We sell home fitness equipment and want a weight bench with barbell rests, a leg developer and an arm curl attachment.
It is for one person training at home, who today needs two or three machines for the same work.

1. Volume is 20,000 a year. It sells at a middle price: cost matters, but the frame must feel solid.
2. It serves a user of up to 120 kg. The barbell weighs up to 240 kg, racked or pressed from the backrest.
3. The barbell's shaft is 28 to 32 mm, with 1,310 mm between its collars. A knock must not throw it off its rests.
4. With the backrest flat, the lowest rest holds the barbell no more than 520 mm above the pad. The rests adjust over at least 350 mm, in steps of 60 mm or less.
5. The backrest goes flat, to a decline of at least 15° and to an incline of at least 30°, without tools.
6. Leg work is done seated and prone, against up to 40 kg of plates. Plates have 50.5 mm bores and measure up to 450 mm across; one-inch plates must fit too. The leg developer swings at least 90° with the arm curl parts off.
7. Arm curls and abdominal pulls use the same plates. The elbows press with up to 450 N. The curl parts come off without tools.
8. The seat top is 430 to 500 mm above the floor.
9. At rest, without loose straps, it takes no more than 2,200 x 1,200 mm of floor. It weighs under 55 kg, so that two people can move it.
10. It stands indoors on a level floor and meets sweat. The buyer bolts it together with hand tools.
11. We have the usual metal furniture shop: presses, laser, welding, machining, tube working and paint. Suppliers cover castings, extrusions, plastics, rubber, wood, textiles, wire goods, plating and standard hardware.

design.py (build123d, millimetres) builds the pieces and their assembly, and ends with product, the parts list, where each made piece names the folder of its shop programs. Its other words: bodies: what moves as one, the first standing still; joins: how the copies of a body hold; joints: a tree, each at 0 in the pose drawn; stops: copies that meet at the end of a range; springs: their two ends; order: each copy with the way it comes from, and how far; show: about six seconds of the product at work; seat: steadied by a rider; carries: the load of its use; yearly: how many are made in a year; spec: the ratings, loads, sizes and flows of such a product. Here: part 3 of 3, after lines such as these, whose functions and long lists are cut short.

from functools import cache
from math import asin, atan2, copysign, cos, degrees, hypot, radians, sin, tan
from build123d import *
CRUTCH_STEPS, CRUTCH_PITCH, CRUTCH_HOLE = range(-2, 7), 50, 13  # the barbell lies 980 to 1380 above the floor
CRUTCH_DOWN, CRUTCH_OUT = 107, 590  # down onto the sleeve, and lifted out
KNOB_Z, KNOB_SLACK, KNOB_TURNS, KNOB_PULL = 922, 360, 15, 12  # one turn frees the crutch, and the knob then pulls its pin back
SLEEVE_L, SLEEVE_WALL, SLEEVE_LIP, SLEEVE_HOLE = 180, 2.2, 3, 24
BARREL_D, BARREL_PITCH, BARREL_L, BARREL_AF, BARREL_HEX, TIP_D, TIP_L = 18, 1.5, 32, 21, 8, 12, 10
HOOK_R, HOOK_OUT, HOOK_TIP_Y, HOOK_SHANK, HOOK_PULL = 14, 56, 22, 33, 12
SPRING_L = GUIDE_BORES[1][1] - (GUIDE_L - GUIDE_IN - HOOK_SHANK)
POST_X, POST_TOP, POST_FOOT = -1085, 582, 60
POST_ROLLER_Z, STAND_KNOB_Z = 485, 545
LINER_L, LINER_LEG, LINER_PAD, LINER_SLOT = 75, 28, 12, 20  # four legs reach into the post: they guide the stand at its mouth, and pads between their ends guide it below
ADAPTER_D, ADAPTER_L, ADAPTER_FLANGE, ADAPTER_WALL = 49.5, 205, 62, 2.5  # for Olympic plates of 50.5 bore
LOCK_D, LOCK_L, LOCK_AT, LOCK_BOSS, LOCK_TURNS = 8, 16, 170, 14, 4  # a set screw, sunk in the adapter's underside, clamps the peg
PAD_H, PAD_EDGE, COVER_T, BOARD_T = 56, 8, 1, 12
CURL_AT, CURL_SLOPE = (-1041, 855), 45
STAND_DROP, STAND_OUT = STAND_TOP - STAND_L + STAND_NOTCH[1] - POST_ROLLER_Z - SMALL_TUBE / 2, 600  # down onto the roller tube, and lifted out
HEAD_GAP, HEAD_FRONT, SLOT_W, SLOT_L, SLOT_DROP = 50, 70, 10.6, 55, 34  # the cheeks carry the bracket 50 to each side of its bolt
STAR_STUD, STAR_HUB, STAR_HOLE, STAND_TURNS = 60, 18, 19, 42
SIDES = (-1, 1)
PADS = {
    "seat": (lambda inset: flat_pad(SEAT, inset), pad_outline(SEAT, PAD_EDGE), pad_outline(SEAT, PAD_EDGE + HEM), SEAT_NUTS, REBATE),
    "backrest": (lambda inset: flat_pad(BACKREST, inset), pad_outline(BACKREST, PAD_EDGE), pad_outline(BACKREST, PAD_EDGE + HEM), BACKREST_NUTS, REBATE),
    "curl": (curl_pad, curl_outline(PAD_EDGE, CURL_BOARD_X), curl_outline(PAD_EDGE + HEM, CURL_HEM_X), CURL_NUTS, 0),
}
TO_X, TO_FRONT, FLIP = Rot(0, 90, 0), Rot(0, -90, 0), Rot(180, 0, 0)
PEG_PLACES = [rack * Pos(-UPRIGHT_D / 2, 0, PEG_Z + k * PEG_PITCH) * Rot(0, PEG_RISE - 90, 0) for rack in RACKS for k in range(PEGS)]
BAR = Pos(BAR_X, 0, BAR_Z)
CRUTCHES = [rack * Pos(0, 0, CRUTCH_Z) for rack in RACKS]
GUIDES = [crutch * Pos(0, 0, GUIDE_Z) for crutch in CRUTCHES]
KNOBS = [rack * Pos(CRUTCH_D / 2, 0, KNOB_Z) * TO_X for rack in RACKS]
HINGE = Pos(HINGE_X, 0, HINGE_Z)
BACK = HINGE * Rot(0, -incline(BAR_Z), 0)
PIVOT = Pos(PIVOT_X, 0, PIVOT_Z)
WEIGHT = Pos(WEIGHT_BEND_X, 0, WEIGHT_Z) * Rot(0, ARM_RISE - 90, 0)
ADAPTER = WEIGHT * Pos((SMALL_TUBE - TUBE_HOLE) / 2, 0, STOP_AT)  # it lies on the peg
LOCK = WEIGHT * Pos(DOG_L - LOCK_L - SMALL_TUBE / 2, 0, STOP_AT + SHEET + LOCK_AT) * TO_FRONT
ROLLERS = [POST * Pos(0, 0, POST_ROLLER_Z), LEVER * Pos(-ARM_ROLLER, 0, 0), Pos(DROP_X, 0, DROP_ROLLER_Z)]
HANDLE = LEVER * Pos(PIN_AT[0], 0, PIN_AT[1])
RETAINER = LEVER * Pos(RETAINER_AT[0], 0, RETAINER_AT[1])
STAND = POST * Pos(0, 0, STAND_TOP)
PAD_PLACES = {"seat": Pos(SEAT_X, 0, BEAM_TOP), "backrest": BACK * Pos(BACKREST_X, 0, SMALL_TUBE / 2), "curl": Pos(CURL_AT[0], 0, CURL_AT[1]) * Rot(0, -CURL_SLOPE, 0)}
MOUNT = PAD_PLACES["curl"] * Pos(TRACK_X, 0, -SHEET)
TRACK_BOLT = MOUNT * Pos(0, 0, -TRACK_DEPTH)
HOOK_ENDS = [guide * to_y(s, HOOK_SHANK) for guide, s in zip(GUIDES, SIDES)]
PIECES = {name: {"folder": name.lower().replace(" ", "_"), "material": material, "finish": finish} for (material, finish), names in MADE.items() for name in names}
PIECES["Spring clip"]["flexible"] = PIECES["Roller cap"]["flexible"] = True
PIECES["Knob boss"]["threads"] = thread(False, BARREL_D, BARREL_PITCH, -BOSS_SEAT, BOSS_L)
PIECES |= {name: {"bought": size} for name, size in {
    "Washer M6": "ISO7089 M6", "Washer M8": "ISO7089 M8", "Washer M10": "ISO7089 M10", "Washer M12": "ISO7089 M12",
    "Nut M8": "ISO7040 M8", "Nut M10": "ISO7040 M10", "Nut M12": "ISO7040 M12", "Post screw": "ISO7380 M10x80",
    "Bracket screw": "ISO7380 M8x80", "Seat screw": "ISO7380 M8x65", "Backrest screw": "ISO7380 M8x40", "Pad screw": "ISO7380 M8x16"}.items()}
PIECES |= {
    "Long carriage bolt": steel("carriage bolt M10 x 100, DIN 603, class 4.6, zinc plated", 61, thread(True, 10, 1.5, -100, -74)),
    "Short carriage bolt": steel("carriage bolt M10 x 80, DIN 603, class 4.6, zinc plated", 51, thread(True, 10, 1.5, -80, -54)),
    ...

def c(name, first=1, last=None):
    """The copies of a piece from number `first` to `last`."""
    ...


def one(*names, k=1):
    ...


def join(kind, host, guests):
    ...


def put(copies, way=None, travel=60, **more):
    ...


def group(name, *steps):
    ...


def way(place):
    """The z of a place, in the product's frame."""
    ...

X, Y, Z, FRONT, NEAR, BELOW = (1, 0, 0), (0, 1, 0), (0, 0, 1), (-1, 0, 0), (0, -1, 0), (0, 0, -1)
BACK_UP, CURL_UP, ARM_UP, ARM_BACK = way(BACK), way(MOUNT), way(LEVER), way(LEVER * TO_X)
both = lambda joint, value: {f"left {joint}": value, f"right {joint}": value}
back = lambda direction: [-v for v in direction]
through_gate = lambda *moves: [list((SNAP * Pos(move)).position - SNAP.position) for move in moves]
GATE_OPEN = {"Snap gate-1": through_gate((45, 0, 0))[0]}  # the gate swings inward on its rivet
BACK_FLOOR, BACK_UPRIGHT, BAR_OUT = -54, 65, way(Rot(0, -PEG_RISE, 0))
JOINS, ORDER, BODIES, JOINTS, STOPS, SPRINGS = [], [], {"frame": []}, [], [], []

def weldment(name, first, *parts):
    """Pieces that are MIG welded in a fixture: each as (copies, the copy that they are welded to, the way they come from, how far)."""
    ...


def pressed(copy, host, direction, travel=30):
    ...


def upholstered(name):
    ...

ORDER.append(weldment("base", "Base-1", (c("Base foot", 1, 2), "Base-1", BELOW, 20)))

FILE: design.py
for k, (side, hand) in enumerate(zip(SIDES, ("left", "right")), 1):
    upright, crutch, guide, hook = *one("Upright", "Crutch", "Hook guide", k=k), f"{hand.title()} hook-1"
    pegs, bumpers, outward, inward = c("Peg", 4 * k - 3, 4 * k), c("Bumper", 4 * k - 3, 4 * k), (0, side, 0), (0, -side, 0)
    ORDER += [
        weldment(f"{hand} extension", f"Extension-{k}", (c("Extension shoe", k), f"Extension-{k}", X, 30)),
        weldment(f"{hand} upright frame", upright, (c("Saddle", k), upright, BELOW, 100), (pegs, upright, way(PEG_PLACES[0]), 30), (c("Knob boss", k), upright, X, 20)),
        group(f"{hand} upright", put([f"@{hand} upright frame"]), *[pressed(b, p, way(PEG_PLACES[0]), 40) for b, p in zip(bumpers, pegs)], put(c("Crutch sleeve", k), Z, SLEEVE_L + 10)),
        weldment(f"{hand} crutch frame", crutch, ([guide], crutch, outward, 80), (c("Cradle", k), crutch, Z, 30)),
        group(f"{hand} hook", put([hook]), pressed(f"Hook pin-{k}", hook, Z, 20)),
        group(f"{hand} crutch", put([f"@{hand} crutch frame"]), put([f"@{hand} hook"], inward, 80), put(c("Hook spring", k), outward, 80), put(c("Washer M6", k), outward, 20), put(c("Hook screw", k), outward, 30))]
    JOINS.append([f"Crutch sleeve-{k}", f"Knob boss-{k}", "snap"])
    BODIES |= {f"{hand} knob": c("Knob barrel", k), f"{hand} pin": c("Knob plunger", k), f"{hand} crutch": one("Crutch", "Cradle", "Hook guide", "Hook spring", k=k),
               f"{hand} hook": [hook, *one("Hook pin", "Washer M6", "Hook screw", k=k)]}
    JOINTS += [
        {"name": f"{hand} knob", "type": "screw", "on": "frame", "moves": f"{hand} knob", "at": KNOBS[k - 1].position, "axis": X, "pitch": BARREL_PITCH, "range": [0, KNOB_TURNS * 360], "comes_out": True},
        {"name": f"{hand} pin", "type": "slide", "on": f"{hand} knob", "moves": f"{hand} pin", "at": KNOBS[k - 1].position, "axis": X, "range": [0, KNOB_PULL], "holds_by": "hand"},
        {"name": f"{hand} crutch", "type": "slide", "on": "frame", "moves": f"{hand} crutch", "at": CRUTCHES[k - 1].position, "axis": Z, "range": [-CRUTCH_DOWN, CRUTCH_OUT], "comes_out": True,
         "after": {f"{hand} knob": KNOB_SLACK, f"{hand} pin": KNOB_PULL}, "holds_by": [f"Knob barrel-{k}", crutch]},
        {"name": f"{hand} hook", "type": "turn-slide", "on": f"{hand} crutch", "moves": f"{hand} hook", "at": GUIDES[k - 1].position, "axis": inward,
         "range": {"slide": [0, HOOK_PULL], "turn": [-180, 180]}, "after": {f"{hand} hook.slide": HOOK_PULL}, "holds_by": [f"Hook pin-{k}", guide]}]  # the spring draws the hook's pin against the guide; shut, its tip catches under the lip
    SPRINGS.append({"copy": f"Hook spring-{k}", "from": [f"{hand} hook", HOOK_ENDS[k - 1].position], "to": [f"{hand} crutch", (HOOK_ENDS[k - 1] * Pos(0, 0, -SPRING_L)).position]})
    STOPS += [{"joint": f"{hand} hook.slide", "at": 0, "between": [f"Hook pin-{k}", guide]}, {"joint": f"{hand} hook.slide", "at": HOOK_PULL, "between": [f"Washer M6-{k}", guide]},
              {"joint": f"{hand} crutch", "at": -CRUTCH_DOWN, "between": one("Cradle", "Crutch sleeve", k=k)}]
ORDER += [
    weldment("bar", "Backrest bar-1", (c("Bar disc", 1), "Backrest bar-1", NEAR, 20), (c("Bar disc", 2), "Backrest bar-1", Y, 20)),
    weldment("flange", "Post plate-1", (c("Weld nut", 1), "Post plate-1", X, 20)),
    weldment("beam", "Seat beam-1", (c("Strut"), "Seat beam-1", X, 40), (c("Strut foot"), "Strut-1", BELOW, 30), (c("Gusset", 1), "Strut-1", NEAR, 20), (c("Gusset", 2), "Strut-1", Y, 20),
             (c("Hinge tube"), "Gusset-1", Y, 100)),
    group("seat beam", put(["@beam"]), put(["@flange"], FRONT, 30)),
    *[group(f"rail {k}", put(c("Rail", k)), pressed(f"Square plug-{k}", f"Rail-{k}", way(BACK * TO_X)), pressed(f"Square plug-{k + 2}", f"Rail-{k}", way(BACK * TO_FRONT))) for k in (1, 2)],
    weldment("post frame", "Post-1", (c("Post foot"), "Post-1", BELOW, 20), (c("Weld nut", 2), "Post-1", FRONT, 20), (c("Left cheek"), "Post-1", NEAR, 20), (c("Right cheek"), "Post-1", Y, 20)),
    group("post", put(["@post frame"]), put(c("Post collar"), Z, LINER_L + 10)),
    weldment("lever frame", "Upper arm-1", (c("Lever hub"), "Upper arm-1", Y, 70), (c("Drop arm"), "Upper arm-1", BELOW, 30), (c("Fork plate", 1), "Upper arm-1", NEAR, 20),
             (c("Fork plate", 2), "Upper arm-1", Y, 20), (c("Retainer"), "Fork plate-1", Y, 70), (c("Weight peg"), "Drop arm-1", FRONT, 120), (c("Stop disc"), "Weight peg-1", way(WEIGHT), 220)),
    group("lever", put(["@lever frame"]), pressed("Bush-1", "Lever hub-1", NEAR), pressed("Bush-2", "Lever hub-1", Y), pressed("Large plug-1", "Upper arm-1", back(ARM_BACK), 20),
          pressed("Large plug-2", "Upper arm-1", ARM_BACK), pressed("Large plug-3", "Drop arm-1", BELOW), pressed("Small plug-1", "Weight peg-1", way(WEIGHT)), pressed("Tube insert-1", "Weight peg-1", X),
          put(one("Buffer stud", "Buffer"), X, 30)),
    weldment("handle frame", "Handle stem-1", (c("Handle eye"), "Handle stem-1", back(ARM_UP), 30), (c("Crossbar"), "Handle stem-1", ARM_BACK, 30)),
    group("handle", put(["@handle frame"]), pressed("Bush-3", "Handle eye-1", NEAR), pressed("Bush-4", "Handle eye-1", Y), pressed("Grip-1", "Crossbar-1", NEAR, 160), pressed("Grip-2", "Crossbar-1", Y, 160)),
    weldment("stand", "Stand-1", (c("Stand head"), "Stand-1", Z, 20), (c("Tie rod", 1, 2), "Stand head-1", Z, 90)),
    group("hooked lever", put(one("Snap hook", "Snap gate")), put(["@lever"], path=through_gate((0, 0, 18), (25, 0, 0)), aside=GATE_OPEN)),
    group("strap", put(one("D ring", "Slider") + c("Strap handle", 1, 2)), *[put([band], in_place="threaded") for band in one("Webbing", "Left leg", "Right leg")])]
JOINS += [["Post plate-1", "Seat beam-1", "weld"], ["Hinge tube-1", "Gusset-2", "weld"], ["Retainer-1", "Fork plate-2", "weld"], *join("weld", "Seat beam-1", c("Gusset", 1, 2)),
          *join("sew", "Webbing-1", one("Left leg", "Right leg")), ["D ring-1", "Snap hook-1", "linked"],
          ["Spring clip-1", "Adapter-1", "clamp"],  # squeezed open, the clip slides along to the plates, or off
          ["Post collar-1", "Post-1", "snap"],
          ["Handle pin-1", "Fork plate-2", "snap"]]  # its sprung ball catches behind the plate; pin and handle come off for leg work
_, BACK_PAD, CURL_PAD = [upholstered(name) for name in PADS]

# the user's assembly
ORDER.append(put(["@base"]))
for k, (side, hand) in enumerate(zip(SIDES, ("left", "right")), 1):
    outward, inward, pair = (0, side, 0), (0, -side, 0), (2 * k - 1, 2 * k)
    ORDER += [
        put([f"@{hand} extension"], X), put([f"@{hand} upright"], Z, 100), put(c("Upright plate", k), BELOW, 20), put(c("Long carriage bolt", *pair), BELOW, 110),
        put(c("Washer M10", *pair), Z, 30), put(c("Nut M10", *pair), Z, 30), put(c("Short carriage bolt", *pair), outward, 90),
        put(c("Washer M10", 2 * k + 5, 2 * k + 6), inward, 25), put(c("Nut M10", 2 * k + 5, 2 * k + 6), inward, 25),
        put([f"@{hand} crutch"], Z, 520), put(one("Knob barrel", "Knob plunger", k=k), X, 45)]
ORDER += [
    put(["@bar"], Z, 60), put(["@seat beam"], Z, 40), put(c("Strut plate"), BELOW, 20), put(c("Long carriage bolt", 5, 6), BELOW, 110), put(c("Washer M10", 5, 6), Z, 30), put(c("Nut M10", 5, 6), Z, 30),
    put(["@post"], FRONT, 30), put(c("Post plate", 2), FRONT, 20), put(c("Washer M10", 14, 15), FRONT, 20), put(c("Post screw", 1, 2), FRONT, 95), put(c("Washer M10", 11), X, 25), put(c("Nut M10", 11), X, 25),
    put(["@rail 1"], BACK_UP, 40), put(["@rail 2"], BACK_UP, 40),
    put(c("Washer M12", 1), NEAR, 20), put(c("Hinge bolt"), NEAR, 170), put(c("Washer M12", 2), Y, 30), put(c("Nut M12"), Y, 30),
    put(c("Beam spacer", 2), NEAR), put(c("Seat bracket", 1, 2), Z, 50), put(c("Washer M8", 1), NEAR, 30), put(c("Bracket screw"), NEAR, 90), put(c("Washer M8", 2), Y, 30), put(c("Nut M8"), Y, 30),
    put(["@backrest pad"], BACK_UP), put(c("Rail spacer", 1, 4), back(BACK_UP), 30), put(c("Washer M8", 10, 13), back(BACK_UP), 20), put(c("Backrest screw", 1, 4), back(BACK_UP), 50),
    put(["@seat pad"], Z), put(c("Beam spacer", 1), BELOW), put(c("Washer M8", 3, 5), BELOW, 20), put(c("Seat screw") + c("Pad screw", 1, 2), BELOW, 80),
    put(["@hooked lever"], FRONT, 80), put(c("Washer M10", 16), NEAR, 20), put(c("Pivot screw", 1), NEAR, 100), put(c("Washer M10", 12), Y, 30), put(c("Nut M10", 12), Y, 30),
    put(c("Roller tube", 1, 3), NEAR, 260)]
for k, direction in enumerate([NEAR, Y] * 3, 1):
    ORDER += [pressed(f"{name}-{k}", f"Roller tube-{(k + 1) // 2}", direction, travel) for name, travel in (("Roller", 190), ("Roller cap", 30))]
ORDER += [
    put(c("Adapter"), way(WEIGHT), 220), put(c("Lock screw"), way(LOCK), 25), put(c("Spring clip"), way(WEIGHT), 130),
    group("curl rest", put(["@curl pad"]), put(c("Pad bracket"), back(CURL_UP), 20), put(c("Washer M8", 6, 9), back(CURL_UP), 20), put(c("Pad screw", 3, 6), back(CURL_UP), 30)),
    put(["@stand"], Z, 110), put(c("Stand knob"), X, 70), put(["@curl rest"], CURL_UP), put(c("Glide washer", 1, 2), X, 200),
    put(c("Washer M10", 17), NEAR, 20), put(c("Pivot screw", 2), NEAR, 100), put(c("Washer M10", 13), Y, 30), put(c("Nut M10", 13), Y, 30),
    put(["@strap"], path=through_gate((0, 0, -16), (25, 0, 0)), aside=GATE_OPEN),
    put(["@handle"], ARM_UP, 60), put(c("Handle pin"), NEAR, 80)]

BODIES |= {
    "backrest": c("Rail", 1, 2) + c("Square plug", 1, 4) + BACK_PAD + c("Rail spacer", 1, 4) + c("Washer M8", 10, 13) + c("Backrest screw", 1, 4),
    "lever": one("Upper arm", "Drop arm", "Lever hub", "Weight peg", "Stop disc", "Retainer", "Handle pin", "Small plug", "Tube insert", "Buffer stud", "Buffer")
    + c("Fork plate", 1, 2) + c("Bush", 1, 2) + c("Large plug", 1, 3),
    **{f"roller {k}": c("Roller tube", k) + c("Roller", 2 * k - 1, 2 * k) + c("Roller cap", 2 * k - 1, 2 * k) for k in (1, 2, 3)},
    "adapter": one("Adapter", "Spring clip"), "lock screw": c("Lock screw"),
    "handle": one("Handle eye", "Handle stem", "Crossbar") + c("Grip", 1, 2) + c("Bush", 3, 4),
    "strap": one("Snap hook", "Snap gate", "D ring", "Webbing", "Slider", "Left leg", "Right leg") + c("Strap handle", 1, 2),
    "stand knob": c("Stand knob"),
    "stand": one("Stand", "Stand head") + c("Tie rod", 1, 2),
    "curl pad": CURL_PAD + c("Pad bracket") + c("Washer M8", 6, 9) + c("Pad screw", 3, 6) + ["Pivot screw-2", "Washer M10-13", "Washer M10-17", "Nut M10-13"] + c("Glide washer", 1, 2),
    "bar": c("Backrest bar") + c("Bar disc", 1, 2)}
JOINTS += [
    # on the four pairs of pegs the bar holds the backrest at -19, 0, 19 (as it stands) and 35 degrees; without the bar it swings down to the floor
    {"name": "backrest", "type": "hinge", "on": "frame", "moves": "backrest", "at": HINGE.position, "axis": NEAR, "range": [BACK_FLOOR, BACK_UPRIGHT], "holds_by": "hand"},
    {"name": "stand knob", "type": "screw", "on": "frame", "moves": "stand knob", "at": [POST_X, 0, STAND_KNOB_Z], "axis": X, "pitch": 1.5, "range": [0, STAND_TURNS * 360], "comes_out": True},
    {"name": "stand", "type": "slide", "on": "frame", "moves": "stand", "at": STAND.position, "axis": Z, "range": [-STAND_DROP, STAND_OUT], "comes_out": True, "after": {"stand knob": STAND_TURNS * 360}, "holds_by": ["Stand knob-1", "Stand-1"]},
    # turned to face the rear, the pad also drops by SLOT_DROP into the slots' rear legs, which lock it
    {"name": "curl pad", "type": "turn-slide", "on": "stand", "moves": "curl pad", "at": TRACK_BOLT.position, "axis": way(MOUNT * TO_X), "about": Y,
     "range": {"slide": [0, SLOT_L], "turn": [0, 90 + CURL_SLOPE]}, "after": {"curl pad.slide": SLOT_L}, "holds_by": ["Glide washer-1", "Stand head-1"]},
    # the bar lifts off its pegs, and is laid on any other pair
    {"name": "bar", "type": "slide", "on": "frame", "moves": "bar", "at": BAR.position, "axis": BAR_OUT, "range": [0, 1000], "loose": True, "after": {"backrest": BACK_UPRIGHT}},
    # an arm curl raises the lever 50 degrees, to the pad; for leg work the stand is taken away, and it swings on to the post's collar
    {"name": "lever", "type": "hinge", "on": "frame", "moves": "lever", "at": PIVOT.position, "axis": Y, "range": [0, 101], "after": {"stand knob": STAND_TURNS * 360, "stand": STAND_OUT}, "holds_by": "hand"},
    *[{"name": f"roller {k}", "type": "hinge", "on": on, "moves": f"roller {k}", "at": at.position, "axis": Y} for k, (at, on) in enumerate(zip(ROLLERS, ("frame", "lever", "lever")), 1)],
    # the set screw's point stands in the peg's hole and locks the adapter; only with it backed out can the adapter be drawn off
    {"name": "adapter", "type": "turn-slide", "on": "lever", "moves": "adapter", "at": ADAPTER.position, "axis": way(WEIGHT), "range": {"slide": [0, ADAPTER_L], "turn": [-180, 180]}, "comes_out": True,
     "after": {"lock screw": LOCK_TURNS * 360}, "holds_by": "hand"},
    {"name": "lock screw", "type": "screw", "on": "adapter", "moves": "lock screw", "at": LOCK.position, "axis": way(LOCK), "pitch": 1.25, "range": [0, LOCK_L / 1.25 * 360], "comes_out": True},
    {"name": "handle", "type": "hinge", "on": "lever", "moves": "handle", "at": HANDLE.position, "axis": NEAR, "range": [0, 123], "holds_by": "hand"},
    {"name": "strap", "type": "hinge", "on": "lever", "moves": "strap", "at": RETAINER.position, "axis": NEAR, "slack": True, "holds_by": "hand"}]
STOPS += [{"joint": "lever", "at": 0, "between": ["Buffer-1", "Post-1"]},
          {"joint": "adapter.slide", "at": 0, "between": ["Adapter-1", "Stop disc-1"]}, {"joint": "handle", "at": 0, "between": ["Crossbar-1", "Roller-3"]}]

product = {
    "name": "Weight bench with leg developer and arm curl attachment",
    "yearly": 20000,
    "pieces": PIECES, "bodies": BODIES, "joins": JOINS, "joints": JOINTS, "stops": STOPS, "springs": SPRINGS, "order": ORDER,
    "show": [
        {"move": {"lever": 42, "handle": 62, "strap": 42}, "seconds": 1.4}, {"move": {"lever": 0, "handle": 0, "strap": 0}, "seconds": 1.4},
        {"move": {"backrest": 35, **both("knob", KNOB_SLACK), **both("pin", KNOB_PULL)}, "seconds": 1}, {"move": both("crutch", -2 * CRUTCH_PITCH), "seconds": 0.7},
        {"move": both("crutch", 0), "seconds": 0.7}, {"move": {"backrest": 0, **both("knob", 0), **both("pin", 0)}, "seconds": 1}],
    "seat": "Seat cover-1",
    "spec": {"size": [None, None, 1200], "grams": 50000,
             "loads": [{"on": "Curl cover-1", "newtons": 500, "way": back(CURL_UP), "at": (PAD_PLACES["curl"] * Pos(-200, 0, PAD_H)).position}]},  # the elbows in an arm curl
    "carries": [{"on": ["Seat cover-1", "Backrest cover-1"], "newtons": 1335}, {"on": c("Cradle", 1, 2), "newtons": 2670}, {"on": c("Adapter"), "newtons": 440},
                {"on": c("Backrest cover"), "newtons": 3470}],  # user; barbell racked; plates on the lever; upper body and barbell in a press
}
